Subject: Stump grinders for our depots

Hello,

We clear stumps for councils, rail verges and private gardens. We run the machines ourselves, our own mechanics repair them, and every idle day costs us a crew. We need a radio-controlled tracked stump grinder with a 55 kW diesel and 12 V electrics, and we would take 120 a year.

It has to pass a garden gate 1,000 mm wide, then work safely across a 15 degree bank and climb 20 degrees. It travels on our trailers, so 2,500 kg is the limit. On lawns we want a mean ground pressure below 35 kPa.

From one position it should cut a strip 1,700 mm wide, take stumps 600 mm high, and go 400 mm below ground over the whole strip. Logs from our present fleet show the cut pushing back with 1,500 N, and peaks of 570 N m at the cutter's shaft. One filling of fuel should last three hours at full power.

We stock carbide teeth with an M16 shank 70 mm long and a body 26 mm wide. The cutter must take them, and a crew must be able to change them on site with hand tools. Mud, wet chips and stones are daily life. Chips and stones must be held back at the machine.

When the operator lets the cutter go, presses a stop or loses the radio link, the cutter must stand within 6 seconds. A lost link must also stop the engine.

We are aiming at 70,000 euros a machine. Wearing parts should be replaceable without sending the machine away.

We expect a normal plant builder's shop: turning, milling, sawing, welding, sheet and tube work, painting. Outside suppliers would cover castings, forgings, mouldings, gears, heat treatment, rubber, hydraulics and electronics.

Regards,
Fleet manager

# The design

**What the stump and the gate ask**

The gate wants a narrow machine and the bank a wide one. I estimate the centre of gravity at 0.9 m, so a 15 degree bank moves the weight 240 mm sideways. A boom of about 1,000 kg, centred 1 m ahead of its swing pin, moves it another 230 mm at 30 degrees of swing. That makes 470 mm. A fixed machine 890 mm wide has its track edge at 445 mm and would tip. At 1,400 mm wide the edge is at 700 mm. The tracks must therefore move apart.

Climbing 20 degrees takes 2,200 x 9.81 x sin 20 = 7.4 kN, plus about 2 kN of rolling drag.

**Getting 55 kW to a cutter that lifts and swings**

An engine on the chassis would need a drive across both the lift and the swing axis. Oil can do that, but at some 80% efficiency it leaves 44 kW and needs a large pump, motor and cooler. Belts are a wearing part that the customer pays for.

So the engine rides on the boom. A dry clutch, a 120 degree bevel gearbox, one telescopic shaft and a 2:1 bevel gearbox drive the disc. The engine's 300 N m becomes 600 at the disc, about 570 after losses. The clutch passes 450 N m, the gearboxes are rated 120 kW at 2,400 rpm (477 N m) and the shaft 700 N m. The price is a heavy boom. The engine stands on rubber mounts, so the shaft has 35 mm of plunge each way.

The disc turns at 1,200 rpm. With 345 mm to the tips that is 43 m/s.

**Lift and swing**

The disc's axis lies 1,930 mm ahead of the swing pin. Thirty degrees each way gives 2 x 1,930 x sin 30 = 1,930 mm of sweep at that axis.

One 80/45 cylinder lifts by pulling. At 180 bar it gives 61.8 kN on a shortest lever of 310 mm, 19.2 kN m, of which I count on 16.3. The boom needs about 14 kN m by my weight estimate. A counterbalance valve holds it.

Two 63/35 cylinders swing the boom, one pushing while the other pulls: 94.9 kN x 0.135 m = 12.8 kN m. At 85% that is 5.6 kN at the disc, against the 1.5 kN of the cut.

The boom's 10 kN m hangs on two opposed taper roller bearings, whose load centres lie about 200 mm apart. That is 50 kN each, against 160 kN static.

**Tracks that slide**

Each track frame hangs on two 80 x 80 x 12.5 square tubes. They slide in acetal strips inside sleeves across the base. Left and right tubes are staggered, so each can be 770 mm long and keep 363 mm in its sleeve at full spread. The worst load is one front idler on a root, ahead of both tubes. I estimate 9.3 kN m in the front tube, and 9,300 N m / 59 cm3 = 158 MPa, in S355. Steel shims behind the strips take up rolling tolerance and later wear.

Drawing a track in under the full weight takes 2,200 x 9.81 x 0.8 = 17.3 kN. The spread cylinder pulls 38.8 kN.

Rubber tracks 230 mm wide bear on 1,646 mm between the wheel centres. Each final drive gives 1.8 kN m, which is 10.5 kN at the track. That pull acts 80 mm beside the 10 mm plate that carries the drive, and would bend the plate's narrow part to 430 MPa. A rib, a keel and a cheek close it to a box.

**A disc that stops without oil or current**

The clutch is bought with a cone brake on its output, worked by the same fork. Oil draws the clutch in. When the oil pressure goes, a long spring throws the clutch out and applies the brake. The brake gives 150 N m, or 300 at the disc. I estimate the turning parts at 7.6 kg m2, so 7.6 x 126 / 300 = 3.2 s, plus about half a second for the oil to leave.

Each contact of the stop button opens its own relay. The receiver's stop relay lies in the engine's circuit, so a lost link stops engine and pump.

**Teeth that a crew can change**

A 30 mm S355 disc carries 44 forged pockets. Each tooth passes through its pocket and the disc to a nut sunk in the pocket opposite, so tooth and pocket both come off with a socket wrench. A pin through the hood's skirt locks the disc meanwhile. Rubber curtains, folding pans and a floating guard bar hold back chips and stones.

**Steel for 120 machines a year**

Cast frames would need patterns and machining that 120 sets a year hardly repay. Base, tower, boom and track frames are laser-cut plate and sawn hollow section, welded. This and the price aim keep most shapes flat or simply folded. Pin seats are bored after welding, because welding moves them. The cage is 3 mm sheet, for the mass. Pockets are the exception: 5,280 a year justify a forging die.

Engine, clutch, gearboxes, final drives, rollers, cylinders and valves are bought, so a mechanic can order them again. The lift, blade and cylinder pins run in replaceable bronze bushes.

**Oil, fuel and wiring across the joints**

A 19 cm3 pump gives 45 l/min. It draws through a 32 mm hose at 0.93 m/s, which arches from the tank on the right to the boom's port on the left. The boom's other hoses and its harness hang in slack loops between chassis and cage. A branch or a stone could tear a bare hose there and spray hot oil or diesel, so each hose in the loops is bought in a burst-proof, abrasion-proof sleeve of woven polyamide, tied at both ends. The model draws hoses without fittings or sleeves.

The fuel tank holds 58 litres. At 230 g/kWh, 55 kW burns about 15 l/h.

Four sensors read both tracks and the boom. The tracks draw in only with the boom up and straight. Until both are out again, swing and clutch are refused.

**Putting it together, and taking it apart**

The base comes first, with its liners, then blade, tower and track units. The boom slides between the tower's jaws and is shimmed and pinned. Engine, clutch and upper gearbox go on as one unit, then shaft, lower gearbox and disc, then linkage and covers. Cage, floor, tanks, control box and hoses follow.

For service the cage doors lift off, hatches open to the upper shaft joint, and a plug in the neck opens to the lower one.

**Check against the brief**

- Gate, 1,000 mm: met, 890 mm over the steel with the side pans folded up. The hanging curtains may brush the posts.
- Bank, 15 degrees: to be tested; the estimate is 470 mm against 700.
- Climb, 20 degrees: pull met, 21 kN against about 9.4. Grip is to be tested.
- Mass, 2,500 kg: 2,200 kg planned, to be confirmed on the scales.
- Ground pressure, 35 kPa: met as a mean, 21.6 kN / 0.757 m2 = 28.5 kPa.
- Strip, 1,700 mm: met, 1,930.
- Stump height, 600 mm: met, 790 straight ahead and about 680 at the worse end of the sweep.
- Depth, 400 mm: met, 580 straight ahead and about 460 at the worse end.
- 55 kW and 12 V: met.
- Cutting loads: swing met, 5.6 kN against 1.5. The drive's strength is met, since the clutch passes 450 x 2 = 900 N m at the disc against peaks of 570. Whether the engine carries the disc through a peak is not shown: at 2,400 rpm it gives 219 x 2 = 438 N m, and at its best torque nothing is in hand. Its torque curve must be set against the length of the logged peaks before release.
- Fuel for three hours: met by calculation, about 3.7, since the drop tubes leave 2 litres in the tank.
- Teeth: met. The stocked shank fits, and a thin socket wrench and the lock pin are enough.
- Wearing parts: met. Teeth, pockets, sprockets and the blade's wear bar are bolted or clamped, and bushes are pressed in.
- Stop in 6 s: to be tested; about 3.7 s calculated.
- Engine stop on a lost link: met by the circuit.
- Chips and stones: to be tested.
- Mud and wet chips: not shown. The slide sleeves' mouths have no wipers in the model yet, and need them to keep grit off the acetal strips.
- Price, 70,000 euros: not costed; supplier prices and shop hours have to be added up first. Flat welded plate, bought units and the lack of a hydraulic cutter drive serve it.
- 120 a year: the processes suit it, but the boring time per machine is still to be worked out.

Some weak spots stay open. The lift has only about 15% in hand, on an estimated weight. The boom must be weighed, and if it needs more than 16.3 kN m, the lift cylinder must grow. The drawn-in track passes 15 mm from the end of the lift pin; a guide on the skid leaves the track's lugs 2 mm of play. The hose loops hang in the open and depend on their sleeves. Before release their slack must be tried with these on, swung fully both ways, at full depth for pull and at full lift for pinching by the radiator. Boring finished weldments is slow, but the pins need it.

design.py (build123d, millimetres) builds the pieces and their assembly, and ends with product, the parts list, where each made piece names the folder of its shop programs. Part 1 of 7:

FILE: design.py
"""Radio-controlled tracked stump grinder, 55 kW.

The cutter points to -x, the machine's left is -y, and x = 0 lies under the lift pin.
Sizes of tower, pans and boom are measured from the lift pin, with the boom level.
"""

import math
from collections import namedtuple

from build123d import *


FRONT, REAR, LEFT, RIGHT, DOWN, UP = (Vector(v) for v in ((-1, 0, 0), (1, 0, 0), (0, -1, 0), (0, 1, 0), (0, 0, -1), (0, 0, 1)))
SIDES = (-1, 1)  # left, right
CUT = Mode.SUBTRACT

# ---------------------------------------------------------------- shop standards
S355, S235, ALLOY, WEAR, BRONZE, ACETAL = "structural steel S355", "mild steel S235", "alloy steel 42CrMo4", "wear steel 450 HB", "phosphor bronze", "acetal (POM)"
THIN, SHEET, PAN_T, FLAT, GUARD_T, RIB_T, FRAME_T, LUG_T, HEAVY, JAW_T = 2, 3, 4, 5, 6, 8, 10, 12, 20, 25  # thicknesses
BEND_R = {2: 2, 3: 3, 4: 4, 5: 5, 6: 8, 8: 13}  # inside radius by thickness
CLEAR = {4: 4.5, 6: 6.6, 8: 9, 10: 11, 12: 13.5, 16: 17.5}  # clearance holes
PITCH = {4: 0.7, 6: 1, 8: 1.25, 10: 1.5, 12: 1.75, 16: 2}
FLANGE_BOLT = {6: (10, 6.6, 14.2), 8: (13, 8.1, 18), 10: (15, 9.2, 22.3), 12: (16, 11.5, 26.6), 16: (21, 14.4, 35)}  # DIN 6921: flats, head, flange
FLANGE_NUT = {6: (10, 6, 14.2), 8: (13, 8, 17.9), 10: (15, 10, 21.8), 12: (18, 12, 26)}  # DIN 6923: flats, height, flange
CLINCH = (8.7, 0.9, 11, 4)  # self-clinching nut M6: its shank and hole, its body
WELD_GAP = 0.4  # on the size of a hole that a tube is welded into
EDGE_BREAK = 0.3  # on every cut edge of sheet and plate: small pieces are tumbled, large ones brushed in the flat

# ---------------------------------------------------------------- axes
LIFT_Z, TILT = 390, 1  # the lift pin's height; the boom stands so many degrees above level
LIFT_RANGE = (-20.5, 18.6)  # from 580 below the ground to 790 above it
SWING_X, SWING_RANGE = -130, 30
CRANK_Z, GEAR_X, SHAFT_SLOPE = 900, -1575, 60  # engine axis, upper gearbox, fall of the drive shaft
DISC_Z, DISC_Y = 60, -195
SHAFT_L = (CRANK_Z - DISC_Z) / math.sin(math.radians(SHAFT_SLOPE))
DISC_X = GEAR_X - SHAFT_L * math.cos(math.radians(SHAFT_SLOPE))
DISC_RATIO, ENGINE_RPM = 2, 2400  # 43 m/s at the tips
TRACK_Y, SPREAD = 585, 255  # 1400 over the tracks, 890 drawn in
BLADE_AT, BLADE_RANGE = (790, 280), 85  # from level to 100 mm into the ground
CLUTCH_AT, CLUTCH_Y, CLUTCH_RANGE = (-1290, 840), -215, 14

# ---------------------------------------------------------------- cylinders, their lugs and pins; stroke ends stop every axis but the clutch arm
ACROSS_PINS, ALONG_PINS = UP, RIGHT  # the way that a port faces, in the barrel's coordinates
Ram = namedtuple("Ram", "bore rod tube closed stroke neck ports", defaults=((ACROSS_PINS, ACROSS_PINS),))  # ports: the piston side's, the rod side's
LIFT_RAM = Ram(80, 45, 95, 569, 254, 60)
SWING_RAM = Ram(63, 35, 73, 379, 190, 42)  # the blade has the same
SPREAD_RAM = Ram(63, 35, 73, 390, SPREAD, 30, (ALONG_PINS, ACROSS_PINS))  # drags a loaded track sideways; the port inside the base faces up, under a window
CLUTCH_RAM = Ram(32, 20, 40, 507, 110, 40, (ALONG_PINS, ALONG_PINS))  # both ports face outward; stroke is left over when the brake is on, for its lining's wear
OIL_BAR, SEQUENCE_BAR, CLUTCH_BAR = 180, 50, 45  # the banks' relief valves; the least that the pump's line holds; the clutch's reducing valve
MAIN_RELIEF_BAR, PUMP_BAR = 210, 230  # the relief valve ahead of the filter; what the pump bears for good
CLUTCH_ORIFICE, CLUTCH_RAMP, CLUTCH_RPM = 0.6, 4, 1000  # the throw takes 3 s through the orifice; then the pressure rises for so many seconds, at idle only
SUCTION_BORE, SUCTION_D, SUCTION_TAIL = 32, 44, (30, 40)  # SAE 100 R4 hose, inside and outside, and its tails' collar and length: 0.93 m/s, and 0.15 bar lost with oil at 10 C
EYE_D, EYE_W, EYE_BORE, PORT_H = 50, 30, 25.4, 12
PIN_D, PIN_HOLE, PIN_HEAD, PIN_END, COTTER_D = EYE_BORE - 0.07, EYE_BORE, (36, 8), 16, 6.3  # 1 inch pins, in lugs that are bored in line
PIN_FLAT, PIN_STOP = 14, (32, 12)  # a flat on the head lies against a stop, so that a pin turns only in the cylinder's greased bush
LUG_GAP, LUG_R, LUG_H, LUG_W, LONG_LUG_H, LONG_LUG_W = 32, 27, 45, 70, 90, 110
LUG_OFF = (LUG_GAP + LUG_T) / 2
PIN_GRIP = LUG_GAP + 2 * LUG_T
COTTER_PLAY = 0.6
COTTER_OFF = (COTTER_D + COTTER_PLAY) / 2  # beyond the lugs
SMALL_PIN_D, SMALL_COTTER, SMALL_PIN_END, SMALL_WASHER = 19, 5, 11, (20, 37, 3)  # 3/4 inch pins of blade and guard bar

# ---------------------------------------------------------------- tracks (y is measured outward from a track's middle)
TRACK_W, BAND_T, TREAD_H, LINK_PITCH, LINKS = 230, 18, 12, 72, 59
GUIDE_H, GUIDE_Y, DRIVE_HOLE = 18, (16, 36), (40, 28)  # guide lugs and sprocket holes
SPROCKET_X, SPROCKET_R, SPROCKET_TIP, SPROCKET_TEETH, SPROCKET_T = 405, 165, 184, 15, 25
CORD_DEPTH = SPROCKET_TEETH * LINK_PITCH / math.tau - SPROCKET_R  # the steel cords, on which the pitch is measured, lie so deep in the band
IDLER_X, IDLER_R, AXLE_D = -1241, 125, 36  # where the track is taut
TRACK_T = BAND_T + TREAD_H
SPROCKET_Z, IDLER_Z = SPROCKET_R + TRACK_T, IDLER_R + TRACK_T
HUB_D, HUB_BOLT_R, HUB_BOLTS = 205, 128, 9
MOTOR_D, MOTOR_BOLT_R, MOTOR_BOLTS, MOTOR_FLANGE_T, MOTOR_L = 140, 95, 8, 30, 120
ROLLER_R, ROLLER_XS = 45, [-992 + 230 * k for k in range(6)]
ROLLER_Z = TRACK_T + ROLLER_R
FRAME_IN, FRAME_LOW, FRAME_TOP, FRAME_HIGH, FRAME_END = 75, 55, 167, 217, 195
FRAME_OUT, FRAME_DECK = FRAME_IN + FRAME_T, FRAME_TOP + RIB_T
ABUTMENT_X, ABUTMENT_LOW, HOUSING_X = -790, 125, -1075
ABUTMENT_BOLTS = [(y, 196) for y in (-30, 30)]
IDLER_SLOT = (-1315, -1150, 40)  # its straight: from, to, height; the idler goes 46 back, to recoil and to take the track off, and 49 forward
SLOT_END_R, NOSE_RAKE = 18, 15  # the slot runs out round behind its straight; the nose stays inside the track at full recoil
PRONG_X, PRONG_TOP = (-1195, -1130, -1090), 250  # the prong that bears on the idler's slide block is deepest over the slot's end: from, to, and its foot ahead of the housing's top
FRAME_NOSE = [(ABUTMENT_X + HEAVY, FRAME_TOP), (ABUTMENT_X + HEAVY, FRAME_HIGH), (PRONG_X[2], FRAME_HIGH, 35), (PRONG_X[1], PRONG_TOP, 50), (PRONG_X[0], PRONG_TOP, 100),
              (IDLER_SLOT[0] + NOSE_RAKE, FRAME_HIGH, 15), (IDLER_SLOT[0], IDLER_Z + IDLER_SLOT[2] / 2),
              (IDLER_SLOT[1] + SLOT_END_R, IDLER_Z + IDLER_SLOT[2] / 2, SLOT_END_R), (IDLER_SLOT[1] + SLOT_END_R, IDLER_Z - IDLER_SLOT[2] / 2, SLOT_END_R),
              (IDLER_SLOT[0], IDLER_Z - IDLER_SLOT[2] / 2), (IDLER_SLOT[0] + NOSE_RAKE, 100, 15), (-1130, FRAME_LOW, 60)]
GREASE_WINDOW = (-835, 172, 50)  # x, z, across
MOTOR_PLATE_R, MOTOR_BOX_X, MOTOR_BOX_DEEP, CHEEK_END = MOTOR_BOLT_R + 28, (20, 415), 42, 295  # rib, keel and cheek box in the plate that carries the final drive
MOTOR_RIB = [(MOTOR_BOX_X[0], FRAME_TOP), (FRAME_END + 10, FRAME_TOP), (SPROCKET_X - 70, SPROCKET_Z + MOTOR_PLATE_R), (MOTOR_BOX_X[1], SPROCKET_Z + MOTOR_PLATE_R)]
MOTOR_KEEL = [(MOTOR_BOX_X[0], 95), (230, 95), (310, 72), (MOTOR_BOX_X[1], 72)]  # over the last roller's bolt and under the motor's
LASHING_Z, LASHING_RING = 142, (76, 92, 12)  # wide, high, rod
BEAM, BEAM_WALL, BEAM_R, BEAM_L, BEAM_OUT, BEAM_SEAT_W = 80, 12.5, 16, 770, 50, 100  # hot-finished, for 9.3 kN m with one idler on a root; spread, 363 of a beam stay in its sleeve
BEAM_PLUG = (6, 25)  # its tapered head leads the beam in: high, and its shank's length
BEAM_Z = FRAME_DECK + RIB_T + BEAM / 2  # on a seat, so that drawn in it passes over the other track frame
BEAM_XS = {-1: (-60, -510), 1: (-185, -635)}  # staggered, so that each beam crosses the whole base
SLEEVE, SLEEVE_WALL, SLEEVE_Y = 100, 4, (-143, 228)
LINER_BORE, LINER_T, LINER_FINGERS, LINER_Y, LINER_STOP = BEAM + 1, 4, 4, (SLEEVE_Y[0] + 0.5, SLEEVE_Y[1] - 0.5), (SLEEVE - 4, BEAM + 4)  # four acetal strips
LINER_SHIM = (SLEEVE - 4 * SLEEVE_WALL, 1.5)  # behind each strip; 0.5 to 3 thick, chosen at assembly for the sleeve and the beam as rolled
KEEPER_W, KEEPER_BOLTS = SLEEVE + 40, [(s * (SLEEVE / 2 + 10), y) for s in SIDES for y in (-25, 25)]
SENSOR_D, SENSOR_PITCH, SENSOR_L, SENSOR_GAP, SENSOR_ROOM = 12, 1, 40, 2, 15
SENSOR_IN, SENSOR_WINDOW = (SLEEVE - BEAM) / 2 - SENSOR_GAP, 25  # a hole in the beam reaches the sensor in the last 10 mm of the spread
SPREAD_XS, SPREAD_EYE_Y, SPREAD_Z = {-1: -295, 1: -400}, -10, FRAME_DECK + LUG_H
SKID_X, SKID_Z, SKID_POST_Y = -190, 300, 74
SKID_GUIDE = (90, LUG_T)  # long, high: it runs between the guide lugs, and keeps the top run off the lift pin's nut

# ---------------------------------------------------------------- base
BASE_IN, BASE_LOW, BASE_TOP, RAIL_LOW, RAIL_TOP = 115, 115, 335, 325, 484
BASE_OUT = BASE_IN + HEAVY
BASE_SIDE = [(-715, BASE_LOW, 30), (245, BASE_LOW, 20), (300, RAIL_LOW, 30), (725, RAIL_LOW, 20), (755, 245, 25), (825, 245, 25), (855, 340, 20), (1068, 340, 38), (1068, 410, 25), (880, RAIL_TOP, 40),
             (135, RAIL_TOP, 30), (95, 540, 20), (18, 615, 30), (-155, 465, 30), (-215, BASE_TOP, 20), (-775, BASE_TOP, 15), (-775, 200, 30)]
TOW_EYE, LOCK_HOLE = (1025, 378), (15, 560)
LOCK_PIN, LOCK_CLIP, LOCK_STOWS = (30, 295), 6, [(760, 405), (930, 405)]  # one pin locks the raised boom and one the disc; in work they lie through the rails
LIFT_SENSOR_AT = (70, 496)  # in the right side; the tower covers it from 2 degrees below the boom's working height upward
BELLY = [(-755, BASE_TOP), (-755, 205), (-705, BASE_LOW + 10), (215, BASE_LOW + 10)]
BULKHEAD_X, BULKHEAD_Z, BULKHEAD_WAY, BULKHEAD_WAYS = 215, (BASE_LOW + 10, 330), 44, [(y, 284) for y in (-72, 72)]
ANCHOR_X, ANCHOR_Z = 665, (RAIL_LOW + 10, RAIL_TOP - 10)  # the plate that the lift cylinder pulls on
BASE_LID_X, BASE_LID_Y, BASE_LID_STEP = (-760, -110), BASE_OUT - 8, -235  # the top closes the base to a box against the beams' twist; behind its step it lies between the sides
SPREAD_FOOT_Y, SPREAD_HOLE, SPREAD_HOLE_OFF = BASE_IN - LUG_H, 95, (6, 5)  # each side's hole passes barrel, port and one hose; it lies off toward the two ports
SPREAD_WINDOW, BELLY_HOLE, SENSOR_HATCH = (64, 116), 50, ((-742, -690), (-45, 45))  # over each foot pin and port; under each pin, for boring bar, drift and split pin; over the front sensor
COVER_X, COVER_Y, COVER_BOLTS = (-755, -245), 120, [(x, s * 98) for x in (-715, -540) for s in SIDES] + [(-270, -98), (-350, 98)]
FLOOR_THREAD = 27  # its depth in the side plates' edges
PIN_ACCESS = PIN_HEAD[0] + 3  # a hole on a pair of lugs' axis, for boring bar, pin and drift
BUSH_BORE, BUSH_D, BUSH_SHORT, BUSH_LONG, BUSH_PRESS, BOSS_D = 44.45, 57.15, 50.8, 76.2, 0.1, 85  # 1 3/4 inch bushes
GREASE_AT, GREASE_WAY = 35, 8  # along each boss; the hole through its bush
BOSS_OUT = BASE_IN + BUSH_SHORT
MainPin = namedtuple("MainPin", "d shank thread pitch grip flats nut")
LIFT_PIN = MainPin(44.38, 2 * BOSS_OUT - 4, 44.3, 5.08, 2 * BOSS_OUT, 66.7, 25)  # 1 3/4-5 UNC; a thin nut, which only keeps the pin in, and clears the drawn-in track
MAIN_HEAD, MAIN_WASHER, MAIN_COTTER, MAIN_TIP = (70, 12), (80, 4), 8, 5
MAIN_RELIEF = (4, 0.4)  # under the head, for the grinding wheel: wide, deep

# ---------------------------------------------------------------- tower
TOWER_IN, TOWER_TUBE_L, TOWER_BORE = 88, 228, 51
TOWER_OUT = TOWER_IN + HEAVY
JAW_LOW, JAW_HIGH, JAW_R, TOWER_BACK_X, TOWER_BACK_LOW = 398, 642, 65, -25, 70  # inner faces of the jaws
TOWER_SIDE = [(-48, -62, 45), (62, -62, 55), (92, 380, 80), (52, 580, 60), (-20, 735, 20), (-109, 762, 25), (-195, 697, 15), (-195, JAW_HIGH - 8), (-85, JAW_HIGH - 8, 20), (-85, JAW_LOW + 8, 20), (-290, JAW_LOW + 8, 10), (-290, 280, 30)]
TOWER_EYE = (-105, 722)
BOOM_SENSOR_IN, SWING_LOBE_W = HEAVY + BASE_IN - TOWER_OUT - SENSOR_GAP, 16  # a lobe on the deck faces the swing's sensor within 5 degrees of straight
TOWER_WEB_X, TOWER_WEB_TOP = 54, 320  # closes the tower to a box against the swing cylinders' twist
LIFT_EYE = (TOWER_BACK_X + HEAVY + LUG_H, 420)
LIFT_FOOT = (ANCHOR_X - LUG_H, 410)
SWING_FOOT, SWING_EYE_X, SWING_Y, SWING_Z = -150, -615, 180, 540
SWING_EAR_X, SWING_EAR_TOE, SWING_EAR_BACK = (-76, 52), 12, (-40, 106, 70)  # its foot, the height of its rear end, and the corner of its deep back
EAR_OFF, EAR_GRIP = (LUG_GAP + HEAVY) / 2, LUG_GAP + 2 * HEAVY
LUG_PAD_L, SWING_LUG_X = 230, (-100, 45)  # a doubler over the boom's whole depth takes each pair of rod-end lugs; their foot is short toward the barrel
SWING_PIN = MainPin(49.99, JAW_HIGH - JAW_LOW + 2 * JAW_T - 1, 38, 4.233, JAW_HIGH - JAW_LOW + 2 * JAW_T, 57.2, 33)  # 1 1/2-6 UNC
BEARING_BORE, BEARING_D, BEARING_T, CUP_W, ROLLERS = 50, 90, 32, 24.5, 20  # 33210: 160 kN static, for 49 kN from the boom
CUP_SEAT = BEARING_D - 0.04  # P7: the cups turn with the boom
SEAL_RING, SEAL_W, BARREL_D, BARREL_BORE, BARREL_GAP = (70, 15), 10, 120, 80, 3
SHIM = (BEARING_BORE + 0.1, 62, 2)  # DIN 988; the boom goes in with so much play, and a shim chosen to fill it is slid in on top
STACK_Z = (JAW_LOW, JAW_HIGH - SHIM[2])  # rings, bearings and sleeve
BARREL_L, BARREL_Z = STACK_Z[1] - STACK_Z[0] - 2 * BARREL_GAP, sum(STACK_Z) / 2
CUP_DEPTH = SEAL_RING[1] + BEARING_T - BARREL_GAP
SPACER, SPACER_L, JAW_BORE = (59, 51), STACK_Z[1] - STACK_Z[0] - 2 * (SEAL_RING[1] + BEARING_T), BEARING_BORE + 0.05
SPACER_BODY, SPACER_NOSE = BARREL_BORE - 2, 8  # the barrel keeps the sleeve in line for the pin

# ---------------------------------------------------------------- pans and curtains
PAN_Z, PAN_Y, PAN_X, PAN_SKIRT, PAN_LIP = 450, 400, (-1655, -350), 95, 39  # folded up, the side pans stay within the tracks' 890
SIDE_PAN_Y, SIDE_PAN_X, PAN_HINGE_XS, PAN_RANGE = 944, (-1315, -455), (-1295, -660), 92
PAN_ARM = [(-110, PAN_Z - PAN_T - 40, 10), (PAN_X[1] + 10, PAN_Z - PAN_T), (-1500, PAN_Z - PAN_T), (-1500, 416), (-290, 270, 50), (-110, 270, 10)]
PAN_RIB_H = 40  # a rib runs across under each pair of hinges
BOOM_DRAW = 175  # the boom is drawn so far out of the tower before it is lifted off; the middle pan has a notch for its barrel
PAN_ARM_BOLTS = [(-255, 330), (-200, 300), (-145, 330)]
CURTAIN_T, CURTAIN_BOLT_Z, CURTAIN_BOLT_XS = 6, 424, (-1245, -1000, -755, -510)
CURTAIN_TOP = [(-1315, PAN_Z), (-455, PAN_Z), (-432, 150), (-1330, -25)]  # its last two corners lie on the fold where it flares
CURTAIN_FLARE, CURTAIN_R = 10, 200
CURTAIN_HEM = [(70, -250, 10), (360, -165, 80), (470, -195, 150), (820, -150, 10)]  # along the fold and square to it
INNER_CURTAIN = [(-1650, 405), (-1650, 372), (-1565, 305, 20), (-1565, 15, 10), (-470, 15, 10), (-470, 405)]
INNER_BOLT_Z, INNER_BOLT_XS = 385, (-1620, -1250, -880, -510)
Hinge = namedtuple("Hinge", "d length leaf fixed moving")  # its leaves' thickness, and how far each reaches from the axis
PAN_HINGE, DOOR_HINGE, HINGE_OFF = Hinge(14, 100, 11, 36, 36), Hinge(12, 60, 8, 7, 28), 17

# ---------------------------------------------------------------- boom
BOOM_W, BOOM_LOW, BOOM_TOP, BOOM_WALL, BOOM_R, NECK_H = 180, 490, 610, 8, 16, 160
DECK_Z, DECK_Y, ROOT_R = BOOM_TOP + LUG_T, 275, 75
BOOM_X = SWING_X - BARREL_D / 2 - LUG_T
SWING_SENSOR_AT = (0, BOOM_TOP + LUG_T / 2)  # in the tower's back
DECK = [(SWING_X + ROOT_R, -ROOT_R, 70), (SWING_X + ROOT_R, ROOT_R, 70), (-270, 100, 60), (-415, DECK_Y, 20), (-1190, DECK_Y, 20), (-1310, 80), (-1310, -80), (-1280, -DECK_Y, 20), (-415, -DECK_Y, 20), (-270, -100, 60)]
ROOT_END_X, GUSSET_XS = -460, (-1120, -745)
NOSE_X, NOSE_Y = (-1900, -1555), 130
NECK_FLANGE_AT, NECK_FLANGE, NECK_BOLTS = 145, (230, 250), [(y, w) for y in (-85, 85) for w in (-103, 103)]  # from the disc's axis
NECK_RIBS, NECK_RIB = (-36, 36), (365, 780, 30)  # across the neck; from, to, wide
NECK_PILOT, NECK_FLANGE_T = (100, 12), HEAVY - 1  # the lower gearbox's spigot; the flange is faced and bored after welding
NECK_GREASE, NECK_DRAIN = 40, 12  # holes in the neck's back, at the lower cross and at the lowest corner
LOCK_SOCKET, LOCK_LOBE = (44.45, 6, 28), 30  # the disc's lock pin goes through a lobe of the skirt and the disc into this tube
HOOD_Z, HOOD_Y, HOOD_HALF, SKIRT_OFF = 484, -160, 238, 180
HOOD = [(-1600, HOOD_Z), (-2235, HOOD_Z), (-2362, 388)]
SKIRT = [(-2355, 378), (-1937, 241, 40), (-1663, 265, 3), (-1781, 396, 40), (-1763, HOOD_Z - GUARD_T)]
CATCH_BOLTS = [(-2180, 368), (-2062, 328)]
BAR_AT, BAR_SLOPE, BAR_D, BAR_WALL, BAR_HALF, BAR_LEG, BAR_NOSE, BAR_DROP, BAR_R, BAR_RANGE = (-1925, 504), 13.5, 30, 3, 256, 525, 135, 32, 60, 108
BAR_EAR_R, BAR_EAR_L, BAR_TUBE, BUMPER_X, BUMPER = 22, 32, (40, 10), -150, (30, 20)
BAR_SHIM, BAR_PLAY = (20, 28, 1.5), 1  # DIN 988, on both faces of each ear: 0 to 3 thick, chosen at assembly for the hoop's width as bent, to leave so much play
BAR_PIN_GRIP, BAR_TUBE_L = 2 * (BAR_HALF + BAR_SHIM[2]) + HEAVY, 2 * (BAR_HALF - BAR_SHIM[2]) - HEAVY - BAR_PLAY
SPRING_Z, SPRING_X, SPRING_D, SPRING_WIRE, SPRING_COILS, SPRING_FREE = 572, (-2059, -1556), 72, 8, 32, 390
LINK_EYE = (56, 30)  # the spring's link hangs loose on its pin: outside, hole
HOOK_HOLE, SPADE_OFF, LINK_OFF = 14, 2.7, 1.5  # the holes that the spring hooks into, and how far each lies ahead of its hook
ANCHOR_POST_X, ANCHOR_POST, ANCHOR_FOOT = -2145, (76, 58, 114), (98, 112)  # wide, deep, high; its foot plate

# ---------------------------------------------------------------- engine, clutch, gearboxes
MOUNTS = [(x, s * y) for x, y in ((-1150, 165), (-540, 200)) for s in SIDES]  # the front pair under the flywheel housing, for the overhung clutch and gearbox
MOUNT_RUBBER, MOUNT_SPIGOT, MOUNT_TUBE, FOOT_T = (65, 20), 38, (19, 13), 14  # a rubber under and over each foot, on one bolt
MOUNT_H = 2 * (SHEET + MOUNT_RUBBER[1]) + FOOT_T
RADIO_MOUNT = (20, 15, 6, 12)  # across, high, thread, stud
BELL_X, BELL_D, BELL_BOLT_R, BELL_BOLTS, BELL_FLANGE_T = -1180, 403, 190.5, 12, 12  # SAE 4 flywheel housing
BELL_PILOT, NOSE_PILOT, PILOT_PLAY = (362, 5), (100, 4), 0.05  # SAE J617 at the engine; the upper gearbox's spigot: across, deep
CLUTCH_NOSE_X, CLUTCH_FLANGE_T, NOSE_BOLT_R = -1420, 15, 72
SPLINE = (35, 29, 8.6)  # 1 3/8 inch, six splines: outside, root, width
CROSS_SHAFT_D, KEY, KEYWAY_TOP, ARM_HUB = 30, (8, 7, 63), 18.3, (50, 76)  # DIN 6885
ARM_HEAD_R, ARM_EYE, ARM_TOE, ARM_HEEL = 37, (-164, -265), (-222, -268), (-45, -125)  # from the cross shaft; the heel as it lies with the clutch in
CLUTCH_FOOT_X, STOP_X, STOP_BOLT_L = -860, -1262, 100
PACK_R, BRAKE_ANGLE, BRAKE_TORQUE = 134.8, 30, 150  # the clutch's output carries a cone brake, too blunt to stick: its half angle, and N m under the clutch spring
BRAKE_CONE, BRAKE_HOLLOW, BRAKE_LINING, LINING_T = (5, 48), (95, 10), (10, 45), 4  # from and to, ahead of the flywheel housing; the cone's hollow: radius, floor
BRAKE_WALL, BRAKE_WEB, BRAKE_RIM = 6, 54, (158, 8)  # the cup that carries the lining: its wall, where its web starts, its rim's radius and thickness
BRAKE_LUG, BRAKE_LUG_ANGLES = (147, 20, 2, 38), (90, 210, 330)  # in the housing, they keep the cup from turning: inner radius, wide, from, to
BRAKE_SLEEVE, BRAKE_GUIDE, BRAKE_PLAY = (43, 20, 125), (31, 35, 50), 0.1  # the cup's sleeve: radius, from, to; the tube that it slides on: radii, from
FORK_L, FORK_Y, FORK_W, FORK_TIP, TRUNNION_D = CRANK_Z - CLUTCH_AT[1], (46, 62), 44, 14, 16  # on the cross shaft, astride the sleeve
PUMP_AT, PUMP_BOLT_OFF, PUMP_FLANGE_T = (-640, -225, 905), 53.2, 12  # SAE A pad
PUMP_INLET = (105, 24, 165)  # the elbow under it: ahead of the pad, inward, and down to the hose
PUMP_PILOT, PUMP_SHAFT = (82.6, 6.4), (15.9, 32)  # SAE J744: across, long
ECU_AT, ECU_BOLTS = (-885, -250, 1250), [(x, z) for x in (-55, 55) for z in (-78, 78)]
FAN_Z, FAN_D, STACK_AT, STACK_D, STACK_TOP = 1105, 440, (-810, -60), 60, 1545
COVER_W, COVER_FRONT, COVER_TOP = 186, -100, -155  # along and across the drive shaft, from the upper gearbox
COVER_SIDE = [(47,), (-96, 93, 20), (19, 146, 8), (55, 106, 15), (249, 106), (365, -92), (365, COVER_FRONT - 1)]  # it rides with the engine, 8 over the nose plate
COVER_BOLT_SPOTS, BACK_COVER_BOLT = [(-128, -74), (29, -74), (32, 74)], (218, 74)
BACK_COVER, BACK_COVER_LEG, BACK_COVER_LIP = (66, 245), 48, 20  # along the shaft; its legs; the lip that closes it against the gearcase
SIDE_HATCH, FRONT_HATCH = (170, -22, 180, 132), (183, 0, 166, 160)  # middle, long, wide
GUARD_BOLTS = [(0, y) for y in (-50, 60)]
GEARBOX_KW = 120  # 477 N m going in: twice the engine's power, and more than the clutch passes
Gears = namedtuple("Gears", "teeth room bearings")  # from the cones' apex: where the teeth lie, the case's hollow, and each gear's bearings
UPPER_GEARS, LOWER_GEARS, BEARING_RISE = Gears((44, 74), 80, (84, 122)), Gears((56, 86), 92, (98, 136)), 16
GEARCASE, GEARCASE_Y = 110, 100  # half the lower gearbox, round the disc's axis and along it

# ---------------------------------------------------------------- disc
DISC_R, TIP_R, DISC_TURN = 328, 345, 18
DISC_T = 30
DISC_BORE, DISC_BOLT_R, DISC_BOLTS, DISC_BOLT_L = 90, 100, 8, 90
DISC_FLANGE, DISC_SPACER_T, RETAINER_D = (240, 16), 8, 300
DUST_COVER, DUST_SPIGOT, DUST_TOP = (120, 22), (DISC_BORE - WELD_GAP, 9, 80), 8  # the spigot: across, deep, hollow
WINDOWS, WINDOW = 6, [(279, -52, 12), (279, 52, 12), (200, 0, 20)]
LOCK_R, LOCK_D, LOCK_ANGLES = 225, 32, (90, 270)  # for the pin that locks the disc while teeth are changed
POCKET, POCKET_STEP, POCKET_SEAT, NUT_SEAT, NUT_ROOM, TOOTH_W, TOOTH_D, TOOTH_L = (84, 44, 20), 20, 15, 6, 34, 26, 16, 70
LOCK_NUT = (24, 12.5, 16.4)  # ISO 7042 M16: flats, hexagon, height
LEAD_R = 304
# Radius, angle, and whether the left tooth is the inner one: every other pair is turned round, so that both faces cut on all six circles
SIDE_POCKETS = [(r, 360 / WINDOWS * k + a, k % 2) for k in range(WINDOWS) for r, a in ((283, 17), (265, 43))] + [(200, a, k % 2) for k, a in enumerate((30, 150, 210, 330))]

# ---------------------------------------------------------------- engine cage
CAGE_X, CAGE_Y, CAGE_LOW, CAGE_TOP, POST_DEPTH = (-1135, -470), 380, 690, 1485, (65, 45)
CAGE_FOOT, CAGE_FOOT_Y, ARCH_Y = 42, 243, 212
ROOF_LOW, SILL_TOP = 1428, 778
SILL_X, SILL_L, BUFFER_OFF, BUFFER = -800, 652, 308, (30, 32, 13)  # the rubber buffers under its corners: across, high, stud
ROOF_BOLTS, SILL_BOLTS, SILL_SCREWS = [(-1103, 1452), (-492, 1452)], [(x, z) for z in (757, 707) for x in (SILL_X - BUFFER_OFF, SILL_X + BUFFER_OFF)], [(SILL_X + s * 139, 724) for s in SIDES]
BRACE_L, BRACE_BOLTS = 430, [(SILL_X + x, DECK_Y - 23) for x in (-170, 0, 170)]
DOOR_X, DOOR_Z, DOOR_HINGE_ZS, DOOR_LATCH = (-1080, -478), (783, 1423), (915, 1345), (-548, 1115)
DOOR_MESH = [[(-1028, 1372), (-1028, 835), (-985, 835), (-655, 1372)],
             [(-905, 835), (-518, 835), (-518, 1050), (-578, 1050), (-578, 1180), (-518, 1180), (-518, 1372), (-578, 1372)]]
FRONT_MESH = [(345, 1235), (70, 1235), (70, 1165), (250, 1060), (250, 705), (345, 745)]
TOP_MESH = [(-345, 1425), (-195, 1425), (-195, 1275), (-345, 1275)]  # on the left, beside the air cleaner
MESH_PITCH, MESH_HOLE = (32, 58), (25, 46)
RADIATOR_X, RADIATOR_Y, RADIATOR_Z, RADIATOR_BOLT_XS, RADIATOR_TAB_Z = (-415, -240), 330, (770, 1442), (-400, -358), 828
CLEANER_AT, CLEANER_D, CLEANER_Y, CLEANER_FOOT, CLEANER_BOLTS = (-1315, 1345), 165, (-250, 105), 92, [(y, z) for y in (-135, -25) for z in (-35, 35)]
PRECLEANER_AT, PRECLEANER, INLET_D = (-1280, 62, 1495), (160, 80), 76
ELBOW_Y, ELBOW_R = 300, 115
HOOP_X, HOOP_Y, HOOP_H, HOOP_D, HOOP_R, HOOP_FOOT = -735, (-330, -130), 134, 12, 24, 40
SMALL_PORT, LARGE_PORT, GROMMET_LIP = 68, 94, 3
SUCTION_Z = PUMP_AT[2] - PUMP_INLET[2]
HOSE_PORTS = {"loop": (-302, 720, LARGE_PORT), "suction": (PUMP_AT[1] + PUMP_INLET[1], SUCTION_Z, SMALL_PORT), "battery": (292, 735, SMALL_PORT), "charge out": (-255, 1390, SMALL_PORT), "charge in": (300, 1130, SMALL_PORT),
              "water in": (255, 1390, SMALL_PORT), "water out": (230, 850, SMALL_PORT)}  # in the rear wall: y, z, across

# ---------------------------------------------------------------- rear of the machine
FLOOR_X, FLOOR_Y, FLOOR_LIP, FLOOR_SLOT, BEARER_XS = (385, 1020), 445, 44, (610, 68), (540, 850)
FLOOR_Z = RAIL_TOP + GUARD_T
FLOOR_BOLTS = [(x, s * (BASE_IN + HEAVY / 2)) for x in (430, 590, 740) for s in SIDES]
FUEL_X, FUEL_Y, FUEL_TOP = (418, 760), (-432, -180), 1200  # 58 litres
FUEL_BOLTS = [(x, FUEL_Y[1] + 20) for x in (470, 710)] + [(FUEL_X[0] - 18, y) for y in (-400, -230)]
FILLER_AT, GAUGE_AT, FILLER_H, GAUGE_H, NECK_D, DROP_TUBES = (655, -330), (548, -310), 82, 36, 60, [(465, -225), (465, -280)]
DROP_TUBE_D, NECK_BORE, NECK_THREAD = 20, 50, (2, 18)  # M60 x 2: pitch, length
HOLDER_AT, HOLDER, HOLDER_BOLTS = (-305, 1030), (42, 220, 260), (-145, 145)
STAND_X, STAND_Y, STAND_Z = (425, 765), (155, 432), 748
OIL_X, OIL_Y, OIL_TOP, STRAP_Y, STRAP_W = (465, 735), (60, 430), 1198, 300, 40  # 45 litres
STRAP_SUNK, STRAP_R = 3, 4.5  # the strap lies in a groove of the tank
STRAP_PAD, PAD_SQUEEZED = (200, 38, 6), 4  # sponge under the straps of tank and battery
BOX_X, BOX_Y, BOX_TOP, BOX_EAVE, BOX_FOOT = (775, 1020), 432, 1290, 1181, 32
BOX_BOLTS = [(x, y) for x in (BOX_X[0] + 19, BOX_X[1] - 19) for y in (-395, 395)]
BOX_OPENING, BOX_DOOR, BOX_HINGE_ZS, BOX_LATCH = ((29, 395), (535, 1128)), ((4, 405), (515, 1150)), (615, 1065), (62, 840)
DOOR_STOPS = [(s * 370, BOX_DOOR[1][1] + 10) for s in SIDES]  # a bolt's head over each door keeps it on its hinges while it is shut
BOX_SCREWS = [(x, 740) for x in (BOX_X[0] + 25, BOX_X[1] - 25)] + [(860, 1205)]
HOSE_WINDOW, WINDOW_R, TRIM = (27, 790, 166, 420), 25, (8, 2)  # y, z, wide, high; its edge trim's leg and wall
STOP_AT, AERIAL_AT, AERIAL = (937, -300), (835, 60), (70, 24)  # the low aerial stands outside the steel
BATTERY, BATTERY_Y, BATTERY_X = (173, 330, 240), -160, sum(BOX_X) / 2  # group 31
POLES, POLE, FUSE_OFF = [(50, 125), (50, -125)], (18, 20), 26  # plus, minus; across, high; the main fuse's stud beside the plus pole
BATTERY_STRAP_H = THIN + CURTAIN_T + BATTERY[2] - POLE[1] + PAD_SQUEEZED
VALVES, VALVE_BOLTS = [(240, 640), (240, 830)], [(y, z) for y in (-105, 105) for z in (-35, 35)]
SECTION, WORK_PORT = 48, (22, 106)  # pitch of a bank's sections; its ports, off the middle and from the wall
MANIFOLD_AT, MANIFOLD, FILTER_AT, BLOCK_BOLTS = (-260, 840), (100, 80, 90), (240, 1060), [(-25, 0), (25, 0)]
RELIEF_BLOCK = (76, 44, 66)  # on the left post, across from the filter
RADIO_AT, RADIO_SPOTS = (-290, 1070), [(y, z) for y in (-95, 95) for z in (-45, 45)]
BOARD_AT, BOARD, BOARD_SPOTS, BOARD_RISE = (-70, 1090), (130, 90, 1.6), [(x, y) for x in (-59, 59) for y in (-39, 39)], 12
BOARD_BOX, BOARD_EARS, LID_SPOTS, LID_T = (170, 130, 55), [(-96, 0), (96, 0)], [(x, y) for x in (-77, 77) for y in (-57, 57)], 6  # its sealed case
ENTRY_D, ENTRY_RISE = 15, BOARD_RISE + BOARD[2] + 5  # a cable entry faces each terminal
TERMINALS = {"battery": (-42, 36), "engine stop": (-2, 36), "receiver stop": (20, 36), "key": (42, 36),
             "engine": (-36, -36), "receiver": (-10, -36), "fan": (16, -36), "dash": (42, -36)}  # on the board
TRANSMITTER_AT, TRANSMITTER = (-2750, -600), (190, 130, 62)  # it lies ahead of the machine; without its handles
DASH_X, DASH_Y, DASH_Z, PANEL_HOLE = 965, (122, BOX_Y - SHEET), (985, 1135), 22.3
DISPLAY_AT, KEY_AT, SOCKET_AT = (320, 1060), (215, 1060), (155, 1060)
POST_X, POST, POST_WALL, POST_Z, POST_MITRE, POST_BOLT_ZS = 285, 40, 4, (365, 1580), 60, (397, 455)
POST_Y, FOOT_SLEEVE, HEAD_SLEEVE = BASE_OUT + POST / 2, (20, 3), (14, 2.5)  # tubes welded in, that the bolts clamp: across, wall
COOLER_Z, COOLER_Y, COOLER_T, COOLER_BOLT_ZS = (1335, 1615), 195, 66, (1365, 1515)
BLADE_W, BLADE_T, BLADE = 890, RIB_T, [(806, 308), (850, 292), (1145, 292)]
BLADE_PLAY, BLADE_END_Y, BLADE_EYE = 0.7, 400, (893, 185)
BLADE_RIB_Y = BASE_OUT + BLADE_PLAY + LUG_T / 2
BLADE_RIB_YS = [s * y for s in SIDES for y in (BLADE_RIB_Y, BASE_IN - BLADE_PLAY - LUG_T / 2)]  # a pair forks over each rail: four bushes, and the pin in double shear
BLADE_HEEL = [(1141, 274), (1072, 246, 30)]  # every rib runs on behind the edge
BLADE_TUBE, BLADE_TUBE_X, BLADE_TUBE_L = (80, 40, 6, 12), 935, 2 * BLADE_END_Y - HEAVY  # under the blade, between its end ribs
HORN_X = (885, 1040)
BLADE_PIN_GRIP = 2 * BLADE_RIB_Y + LUG_T + 2 * SMALL_WASHER[2]
BLADE_FOOT = (BULKHEAD_X + HEAVY + LONG_LUG_H, 200)
BLADE_BUSH, BLADE_PRESS, BLADE_NOSE, BLADE_GREASE = (19.05, 22.2, 12), 0.06, 28, 3  # a nipple in each rib's nose feeds its bush
WEAR_BAR_X, WEAR_BOLTS = (1075, 1170), [(1112, y) for y in (-360, -180, 0, 180, 360)]  # on the face that pushes


# ================================================================ sketch and feature helpers
class Outline(BaseSketchObject):
    """A closed outline through corners (x, y) or (x, y, radius)."""

    def __init__(self, *corners, mode=Mode.ADD):
        points, edges, ends = [Vector(c[0], c[1]) for c in corners], [], []
        for k, (corner, p) in enumerate(zip(corners, points)):
            back, on = (points[k - 1] - p).normalized(), (points[(k + 1) % len(points)] - p).normalized()
            half, r = math.radians(back.get_angle(on)) / 2, corner[2] if len(corner) > 2 else 0
            ends.append((p + back * (r / math.tan(half)), p + (back + on).normalized() * (r / math.sin(half) - r), p + on * (r / math.tan(half))) if r else (p,))
        for k, end in enumerate(ends):
            if (end[0] - ends[k - 1][-1]).length > 1e-6:
                edges.append(Edge.make_line(ends[k - 1][-1], end[0]))
            if len(end) == 3:
                edges.append(Edge.make_three_point_arc(*end))
        face = Face(Wire(edges))
        super().__init__(face if face.normal_at().Z > 0 else -face, mode=mode)


class Panel(Outline):
    """A rectangle between limits, with round corners."""

    def __init__(self, xs, ys, r=0, mode=Mode.ADD):
        super().__init__((xs[0], ys[0], r), (xs[1], ys[0], r), (xs[1], ys[1], r), (xs[0], ys[1], r), mode=mode)


def beside(line, t):
    """The line moved by t to its left."""
    ways = [(Vector(b) - Vector(a)).normalized() for a, b in zip(line, line[1:])]
    lefts = [Vector(-w.Y, w.X) for w in ways]
    moved = [Vector(p) + (a + b) * (t / (1 + a.dot(b))) for p, a, b in zip(line, [lefts[0], *lefts], [*lefts, lefts[-1]])]
    return [(p.X, p.Y) for p in moved]


class Folded(Outline):
    """The section of a folded sheet: one face follows the line, the metal lies to its left."""

    def __init__(self, line, t, r=None):
        r = r or BEND_R[t]
        left = [(Vector(b) - Vector(a)).cross(Vector(c) - Vector(b)).Z > 0 for a, b, c in zip(line, line[1:], line[2:])]
        near, far = ([0, *(r + t * (turn == outer) for turn in left), 0] for outer in (True, False))
        super().__init__(*[(*p, q) for p, q in zip(line, near)], *[(*p, q) for p, q in zip(beside(line, t), far)][::-1])


class Holes(BaseSketchObject):
    """Round holes of one size."""

    def __init__(self, spots, d):
        super().__init__(Sketch([Face(Wire.make_circle(d / 2, Plane((*spot, 0)))) for spot in spots]), mode=CUT)


class Mesh(BaseSketchObject):
    """Staggered diamonds that fill a window and are trimmed by its edge."""

    def __init__(self, window):
        (xs, ys), (w, h), faces = zip(*window), MESH_HOLE, []
        for row in range(int(2 * (max(ys) - min(ys)) / MESH_PITCH[1]) + 2):
            for column in range(int((max(xs) - min(xs)) / MESH_PITCH[0]) + 2):
                x, y = min(xs) + (column + row % 2 / 2) * MESH_PITCH[0], min(ys) + row * MESH_PITCH[1] / 2
                hole = list(window)
                for sx, sy in ((1, 1), (1, -1), (-1, 1), (-1, -1)):
                    inside, kept = [0.5 - sx * (p[0] - x) / w - sy * (p[1] - y) / h for p in hole], []
                    for k, p in enumerate(hole):
                        q, a, b = hole[k - 1], inside[k - 1], inside[k]
                        if a * b < 0:
                            kept.append((q[0] + (p[0] - q[0]) * a / (a - b), q[1] + (p[1] - q[1]) * a / (a - b)))
                        if b >= 0:
                            kept.append(p)
                    hole = kept
                area = abs(sum(p[0] * q[1] - p[1] * q[0] for p, q in zip(hole, hole[1:] + hole[:1]))) / 2
                if area > w * h / 5 and min(math.dist(p, q) for p, q in zip(hole, hole[1:] + hole[:1])) > 1:
                    faces.append(Face(Wire.make_polygon(hole)))
        super().__init__(Sketch(faces), mode=CUT)


class Rod(BasePartObject):
    """Round bars of one size: each starts at one of the spots and runs along the way."""

    def __init__(self, d, spots, way, length, mode=Mode.ADD):
        spots = spots if isinstance(spots, list) else [spots]
        super().__init__(Part([Solid.make_cylinder(d / 2, length, Plane(Vector(spot), z_dir=way)) for spot in spots]), mode=mode)


class Block(BasePartObject):
    """A block between limits; its edges along an axis, or all of them, may be rounded."""

    def __init__(self, xs, ys, zs, r=0, along=None, mode=Mode.ADD):
        solid = Solid.make_box(*(abs(b - a) for a, b in (xs, ys, zs)), Plane((min(xs), min(ys), min(zs))))
        super().__init__(solid.fillet(r, solid.edges().filter_by(along) if along else solid.edges()) if r else solid, mode=mode)


def bore(d, spots, way, depth):
    Rod(d, spots, way, depth, mode=CUT)


def tap(d, spots, way, depth):
    """Blind tapped holes, with the tapping drill's hole and point beyond the thread."""
    for spot in spots:
        core, end = (d - PITCH[d]) / 2, depth + 3 * PITCH[d]
        spun([(0, 0), (d / 2, 0), (d / 2, depth), (core, depth), (core, end), (0, end + 0.6 * core)], spot, way, mode=CUT)


def spun(profile, at=(0, 0, 0), way=UP, mode=Mode.ADD):
    """Revolves a profile of (radius, distance) about the way."""
    plane = Plane(Vector(at), z_dir=way)
    with BuildSketch(Plane(plane.origin, plane.x_dir, -plane.y_dir)) as section:
        Outline(*profile)
    revolve(section.sketch, Axis(plane.origin, plane.z_dir), mode=mode)


def hexagon(flats, at, way, length):
    with BuildSketch(Plane(Vector(at), z_dir=way)) as section:
        RegularPolygon(flats / 2, 6, major_radius=False)
    extrude(section.sketch, length, dir=way)

def splines(at, way, across, length, play=0.0, mode=Mode.ADD):
    with BuildSketch(Plane(Vector(at), x_dir=across, z_dir=way)) as section:
        Circle(SPLINE[1] / 2 + play)
        for angle in (0, 60, 120):
            Rectangle(SPLINE[0] + 2 * play - 1, SPLINE[2] + 2 * play, rotation=angle)
    extrude(section.sketch, length, dir=way, mode=mode)


def flange(plane, a, b, t, depth, up=True):
    """Folds a flange at the edge a to b of a flat that rises by t from the plane. The flat lies left of the edge; depth is the outside size."""
    start, along = plane.from_local_coords((*a, 0 if up else t)), plane.from_local_coords((*b, 0)) - plane.from_local_coords((*a, 0))
    out, rise = along.normalized().cross(plane.z_dir), plane.z_dir * (1 if up else -1)
    with BuildSketch(Plane(start, out, out.cross(rise))) as section:
        Folded([(-1, 0), (fold(t), 0), (fold(t), depth)], t)
    extrude(section.sketch, along.length, dir=along.normalized())


def fold(t):
    """How far a square bend stands beyond its flat."""
    return BEND_R[t] + t


def circle(r, count, start=0.0):
    return [polar(r, start + 360 * k / count) for k in range(count)]


def polar(r, angle):
    return r * math.cos(math.radians(angle)), r * math.sin(math.radians(angle))


def turned(point, angle):
    return polar(math.hypot(*point), math.degrees(math.atan2(point[1], point[0])) + angle)


def about(middle, size):
    return middle - size / 2, middle + size / 2


def tube_section(w, h, wall, r):
    with BuildSketch() as section:
        RectangleRounded(w, h, r)
        RectangleRounded(w - 2 * wall, h - 2 * wall, r - wall, mode=CUT)
    return section.sketch


def cut_tube(d, wall, length):
    with BuildPart() as tube:
        Cylinder(d / 2, length)
        Hole(d / 2 - wall)
    return tube.part


def ring(outside, inside, length, edge=0.5):
    """A turned sleeve with broken edges, standing on z = 0."""
    with BuildPart() as sleeve:
        with BuildSketch():
            Circle(outside / 2)
            Circle(inside / 2, mode=CUT)
        extrude(amount=length)
        chamfer(sleeve.edges().filter_by(GeomType.CIRCLE), edge)
    return sleeve.part


def shaft_x(z, off=0.0):
    """Where a line that lies off behind the drive shaft crosses the height z."""
    return GEAR_X - (CRANK_Z - z) / math.tan(math.radians(SHAFT_SLOPE)) + off / math.sin(math.radians(SHAFT_SLOPE))


# ================================================================ fasteners, pins, lugs and cylinders
def make_flange_bolt(d, length):
    flats, head, collar = FLANGE_BOLT[d]
    with BuildPart() as bolt:
        spun([(0, -length), (d / 2 - 0.6, -length), (d / 2, 0.6 - length), (d / 2, 0), (collar / 2, 0), (collar / 2, 0.15 * d), (flats / 2 - 0.5, 0.32 * d), (0, 0.32 * d)])
        hexagon(flats, (0, 0, 0.1 * d), UP, head - 0.1 * d)
    return bolt.part


def make_flange_nut(d):
    flats, height, collar = FLANGE_NUT[d]
    with BuildPart() as nut:
        spun([(0, 0), (collar / 2, 0), (collar / 2, 0.15 * d), (flats / 2 - 0.5, 0.32 * d), (0, 0.32 * d)])
        hexagon(flats, (0, 0, 0.1 * d), UP, height - 0.1 * d)
        bore(d, (0, 0, 0), UP, height)
    return nut.part


def make_hexagon_bolt(d, length, flats, head):
    with BuildPart() as bolt:
        hexagon(flats, (0, 0, 0), UP, head)
        Rod(d, (0, 0, 0), DOWN, length)
    return bolt.part


def make_lock_nut():
    flats, body, high = LOCK_NUT
    with BuildPart() as nut:
        hexagon(flats, (0, 0, 0), UP, body)
        spun([(0, body), (11.5, body), (9.6, high), (0, high)])
        bore(16, (0, 0, 0), UP, high)
    return nut.part


def make_clinch_nut():
    shank, deep, body, high = CLINCH
    with BuildPart() as nut:
        spun([(3, -deep), (shank / 2, -deep), (shank / 2, 0), (body / 2, 0), (body / 2, high), (3, high)])
    return nut.part


def make_washer(inside, outside, t):
    with BuildPart() as washer:
        Rod(outside, (0, 0, 0), UP, t)
        bore(inside, (0, 0, 0), UP, t)
    return washer.part


def make_eye_bolt(d, length, eye, collar):
    with BuildPart() as bolt:
        with Locations(Location((0, 0, eye / 2 + 0.85 * d), (90, 0, 0))):
            Torus(eye / 2 + 0.35 * d, 0.35 * d)
        Rod(collar, (0, 0, 0), UP, 0.6 * d)
        Rod(d, (0, 0, 0), DOWN, length)
    return bolt.part


def make_split_pin(hole, through, end):
    """As fitted: one leg lies over the pin's end, the other round its side. The origin lies on the pin's axis, so far from its end."""
    d = hole - 0.5
    eye, legs, over = math.sqrt(through ** 2 - hole ** 2) / 2 + 0.83 * d + 0.2, through / 2 + d / 4 + hole ** 2 / through / 4 + 0.2, end + d / 4 + 0.02
    with BuildPart() as pin:
        Rod(d, (eye - 0.6 * d, 0, 0), FRONT, eye - 0.6 * d + legs + 0.3 * d)
        with Locations((eye, 0, 0)):
            Torus(0.72 * d, 0.27 * d)
        Rod(d / 2, (-legs, 0, 0), Vector(hole / through, 1, 0), 2.2 * d)
        Rod(0.98 * d / 2, (-through / 2 - d / 4 - 0.5, 0, 0), UP, over + 0.2 * d)
        Rod(0.96 * d / 2, (-through / 2 - 0.4 * d, 0, over), REAR, 1.6 * d)
    return pin.part


def make_castle_split_pin(pin):
    """As fitted: one leg lies over the pin's end, the other down a flat of the nut."""
    d, flat = MAIN_COTTER - 0.5, pin.flats / 2
    near, far, over = pin.thread / 2 + d / 4 + 0.4, flat + d / 4 + 0.1, 0.75 * MAIN_COTTER + MAIN_TIP + d / 4 + 0.02
    with BuildPart() as split:
        Rod(d, (flat, 0, 0), FRONT, flat + far + 0.3 * d)
        with Locations((flat + 0.62 * d, 0, 0)):
            Torus(0.72 * d, 0.27 * d, rotation=(90, 0, 0))
        Rod(d / 2, (-near, 0, 0), UP, over + 0.2 * d)
        Rod(0.98 * d / 2, (-near - 0.1 * d, 0, over), REAR, 2.2 * d)
        Rod(d / 2, (-far, 0, 0), DOWN, 2 * d)
    return split.part


def make_grease_nipple():
    with BuildPart() as nipple:
        hexagon(7, (0, 0, 0), UP, 3)
        spun([(0, -5), (3, -5), (3, 1), (2.2, 1), (2.2, 6), (3.2, 8), (2, 10.5), (0, 10.5)])
    return nipple.part


def headed_pin(grip):
    r, (head, high), length = PIN_D / 2, PIN_HEAD, grip + PIN_END
    with BuildPart() as pin:
        spun([(0, -length), (r - 1.5, -length), (r, 1.5 - length), (r, 0), (head / 2, 0), (head / 2, high - 1), (head / 2 - 1, high), (0, high)])
        Block(about(0, head), (PIN_FLAT, head), (0, high), mode=CUT)
        bore(COTTER_D, (-PIN_D, 0, -grip - COTTER_OFF), REAR, 2 * PIN_D)
    return pin.part


def make_cylinder_pin():
    return headed_pin(PIN_GRIP)


def make_ear_pin():
    return headed_pin(EAR_GRIP)


def make_pin_stop():
    """In its pin's coordinates."""
    with BuildPart() as stop:
        with BuildSketch():
            Panel(about(0, PIN_STOP[0]), (PIN_FLAT + 0.5, PIN_FLAT + 0.5 + PIN_STOP[1]), 2)
        extrude(amount=GUARD_T)
    return stop.part


LOCK_CLIP_AT = 2 * BASE_OUT + (LOCK_CLIP + COTTER_PLAY) / 2


def make_lock_pin():
    d, length = LOCK_PIN
    with BuildPart() as pin:
        spun([(0, -length), (d / 2 - 4, -length), (d / 2, 7 - length), (d / 2, 0), (d / 2 + 6, 0), (d / 2 + 6, 14, 3), (0, 14)])
        with Locations(Location((0, 0, 38), (90, 0, 0))):
            Torus(30, 4)  # handle
        bore(LOCK_CLIP + 0.5, (-d, 0, -LOCK_CLIP_AT), REAR, 2 * d)
    return pin.part


def make_lock_clip():
    """The straight leg lies along x in the pin's hole; the other grips the pin's side."""
    grip, loop, bend, y = (LOCK_PIN[0] + LOCK_CLIP) / 2 + 0.05, 2.4 * LOCK_CLIP, 2 * LOCK_CLIP, 3.2 * LOCK_CLIP
    x = math.sqrt((grip + bend) ** 2 - y ** 2)
    back, near, hug = -x - math.sqrt((bend + loop) ** 2 - (y - loop) ** 2), loop / (loop + bend), grip / (grip + bend)
    with BuildPart() as clip:
        with BuildLine() as wire:
            leg = Line((50, 0), (back, 0))
            for end in ((back - near * (x + back), loop + near * (y - loop)), (-hug * x, hug * y), (hug * x, hug * y), (x + 0.77 * bend, y - 0.64 * bend)):
                leg = TangentArc(leg @ 1, end, tangent=leg % 1)
        with BuildSketch(Plane.YZ.offset(50)):
            Circle(LOCK_CLIP / 2)
        sweep(path=wire.line)
    return clip.part


def small_cotters(grip):
    return about(0, grip + SMALL_COTTER + COTTER_PLAY)


def small_pin(grip):
    """Bright bar with a split pin at each end."""
    with BuildPart() as pin:
        Cylinder(SMALL_PIN_D / 2, grip + 2 * SMALL_PIN_END)
        chamfer(pin.edges().filter_by(GeomType.CIRCLE), 1)
        bore(SMALL_COTTER, [(-SMALL_PIN_D, 0, z) for z in small_cotters(grip)], REAR, 2 * SMALL_PIN_D)
    return pin.part


def main_cotter_at(pin):
    return pin.grip + MAIN_WASHER[1] + pin.nut - 0.75 * MAIN_COTTER


def main_pin_length(pin):
    return pin.grip + MAIN_WASHER[1] + pin.nut + MAIN_TIP


def main_lead(pin):
    """The taper from thread to shank, which draws the bearings into line."""
    return max(1, (pin.d - pin.thread) / 2)


def main_pin(pin):
    length, r, (head, high), (wide, deep) = main_pin_length(pin), pin.d / 2, MAIN_HEAD, MAIN_RELIEF
    with BuildPart() as body:
        spun([(0, -length), (pin.thread / 2 - 3.5, -length), (pin.thread / 2, 3.5 - length), (pin.thread / 2, -pin.shank), (r, main_lead(pin) - pin.shank),
              (r, -wide), (r - deep, 4 * deep - wide), (r - deep, 0, 0.8), (head / 2, 0), (head / 2, high - 1.5), (head / 2 - 1.5, high), (0, high)])
        bore(MAIN_COTTER, (-pin.d, 0, -main_cotter_at(pin)), REAR, 2 * pin.d)
    return body.part


def make_lift_pin():
    return main_pin(LIFT_PIN)


def make_swing_pin():
    return main_pin(SWING_PIN)


def make_castle_nut(pin):
    crown = pin.nut - 1.5 * MAIN_COTTER
    with BuildPart() as nut:
        hexagon(pin.flats, (0, 0, 0), UP, crown)
        Rod(pin.flats - 2, (0, 0, 0), UP, pin.nut)
        bore(pin.thread, (0, 0, 0), UP, pin.nut)
        with BuildSketch(Plane.XY.offset(crown)):
            for angle in (30, 90, 150):
                Rectangle(2 * pin.flats, MAIN_COTTER + 1, rotation=angle)
        extrude(amount=pin.nut, mode=CUT)
    return nut.part


def tangent(start, eye, hand):
    """Where a line from the start touches the round of a lug."""
    reach = polar(LUG_R, math.degrees(math.atan2(start[1] - eye[1], start[0] - eye[0]) + hand * math.acos(LUG_R / math.dist(start, eye))))
    return eye[0] + reach[0], eye[1] + reach[1]


def lug(foot, eye):
    """A plate that stands on y = 0 between the foot's two x, with a pin hole at the eye."""
    with BuildPart() as plate:
        with BuildSketch():
            Outline((foot[0], 0), (foot[1], 0), tangent((foot[1], 0), eye, 1), tangent((foot[0], 0), eye, -1))
            with Locations(eye):
                Circle(LUG_R)
            Holes([eye], PIN_HOLE)
        extrude(amount=LUG_T / 2, both=True)
    return plate.part


def make_short_lug():
    return lug(about(0, LUG_W), (0, LUG_H))


def make_long_lug():
    return lug(about(0, LONG_LUG_W), (0, LONG_LUG_H))


def make_swing_ear():
    """The eye stands ahead of the tower's side, so the ear is as deep as its foot is long."""
    (front, rear), eye = SWING_EAR_X, (SWING_FOOT, SWING_Y - TOWER_OUT)
    with BuildPart() as ear:
        with BuildSketch():
            Outline((front, 0), (rear, 0), (rear, SWING_EAR_TOE, 10), SWING_EAR_BACK, tangent(SWING_EAR_BACK[:2], eye, 1), tangent((front, 0), eye, -1))
            with Locations(eye):
                Circle(LUG_R)
            Holes([eye], PIN_HOLE)
        extrude(amount=HEAVY / 2, both=True)
    return ear.part


SWING_LUG_H = SWING_Y - BOOM_W / 2 - HEAVY


def make_swing_lug():
    return lug(SWING_LUG_X, (0, SWING_LUG_H))


def make_lug_pad():
    """Welded all round, to the tube's corners and to the deck."""
    with BuildPart() as pad:
        with BuildSketch(Plane.XZ):
            RectangleRounded(LUG_PAD_L, BOOM_TOP - BOOM_LOW, RIB_T)
        extrude(amount=HEAVY / 2, both=True)
    return pad.part


def ram_inside(ram):
    """Where the bore starts, the piston's length, and where the barrel ends."""
    start, end = ram.neck + 10, ram.closed - ram.neck - 8
    return start, 0.4 * (end - start - ram.stroke), end


def ram_ports(ram):
    start, piston, _ = ram_inside(ram)
    return [REAR * x + way * (ram.tube / 2 + PORT_H) for x, way in zip((start + 12, start + piston + ram.stroke - 5), ram.ports)]


def ram_eye(x, neck):
    Rod(EYE_D, (x, -EYE_W / 2, 0), RIGHT, EYE_W)
    Block((x, x + neck), about(0, EYE_W), about(0, 0.7 * EYE_D))
    with Locations((x, 0, EYE_D / 2 - 0.5)):
        add(make_grease_nipple())
    bore(EYE_BORE, (x, -EYE_W / 2, 0), RIGHT, EYE_W)


def make_barrel(ram, valve=False):
    """The rear pin lies along y at the origin, the rod points to +x."""
    start, piston, end = ram_inside(ram)
    with BuildPart() as barrel:
        spun([(0, ram.neck), (ram.tube / 2 - 2, ram.neck), (ram.tube / 2, ram.neck + 2), (ram.tube / 2, end - 2), (ram.tube / 2 - 2, end), (0, end)], way=REAR)
        for at, way in zip(ram_ports(ram), ram.ports):
            Rod(22, at, -way, PORT_H + 6)
        if valve:
            Block(about(sum(p.X for p in ram_ports(ram)) / 2, 110), about(0, 50), (ram.tube / 2 - 6, ram.tube / 2 + 32), 3)
        bore(ram.bore, (start, 0, 0), REAR, piston + ram.stroke)
        bore(ram.rod + 0.1, (start, 0, 0), REAR, end)
        ram_eye(0, ram.neck + 1)
    return barrel.part


def make_rod(ram):
    """Drawn in, in the barrel's coordinates."""
    start, piston, _ = ram_inside(ram)
    with BuildPart() as rod:
        Rod(ram.bore - 0.1, (start, 0, 0), REAR, piston)
        Rod(ram.rod, (start, 0, 0), REAR, ram.closed - ram.neck - start + 1)
        ram_eye(ram.closed, -ram.neck)
    return rod.part


def hinge_half(size, end, reach):
    """The barrel and leaf of one half of a weld-on hinge; the two halves meet at z = 0."""
    spun([(0, end * size.length / 2), (size.d / 2, end * size.length / 2, 0.3 * size.d), (size.d / 2, 0), (0, 0)])
    Block((0, reach), about(0, size.leaf), (end, end * (size.length / 2 - 0.35 * size.d)))


def make_hinge_pin(size):
    with BuildPart() as half:
        hinge_half(size, -1, size.fixed)
        Rod(0.56 * size.d, (0, 0, 0), UP, 0.36 * size.length)
    return half.part


def make_hinge_socket(size):
    with BuildPart() as half:
        hinge_half(size, 1, size.moving)
        if size is DOOR_HINGE:
            spun([(0, -1), (1.6, -1), (1.6, 3), (2.4, 5), (1.5, 7), (0, 7)], (0, 0, size.length / 2))  # grease nipple
        bore(0.56 * size.d + 0.2, (0, 0, 0), UP, 0.36 * size.length + 1)
    return half.part


def make_mount_plate(mount):
    d, _, thread, stud = mount
    with BuildPart() as plate:
        Rod(d, (0, 0, 0), UP, d / 25)
        Rod(thread, (0, 0, 0), DOWN, stud)
    return plate.part


def make_mount_rubber(mount):
    d, high = mount[:2]
    with BuildPart() as rubber:
        Rod(d - 1, (0, 0, d / 25), UP, high - 2 * d / 25)
    return rubber.part


def make_engine_mount_plate():
    """The washer of one half of a mount, with the tube that limits its squeeze."""
    with BuildPart() as plate:
        Rod(MOUNT_RUBBER[0], (0, 0, 0), UP, SHEET)
        Rod(MOUNT_TUBE[0], (0, 0, 0), UP, MOUNT_H / 2)
        bore(MOUNT_TUBE[1], (0, 0, 0), UP, MOUNT_H)
    return plate.part
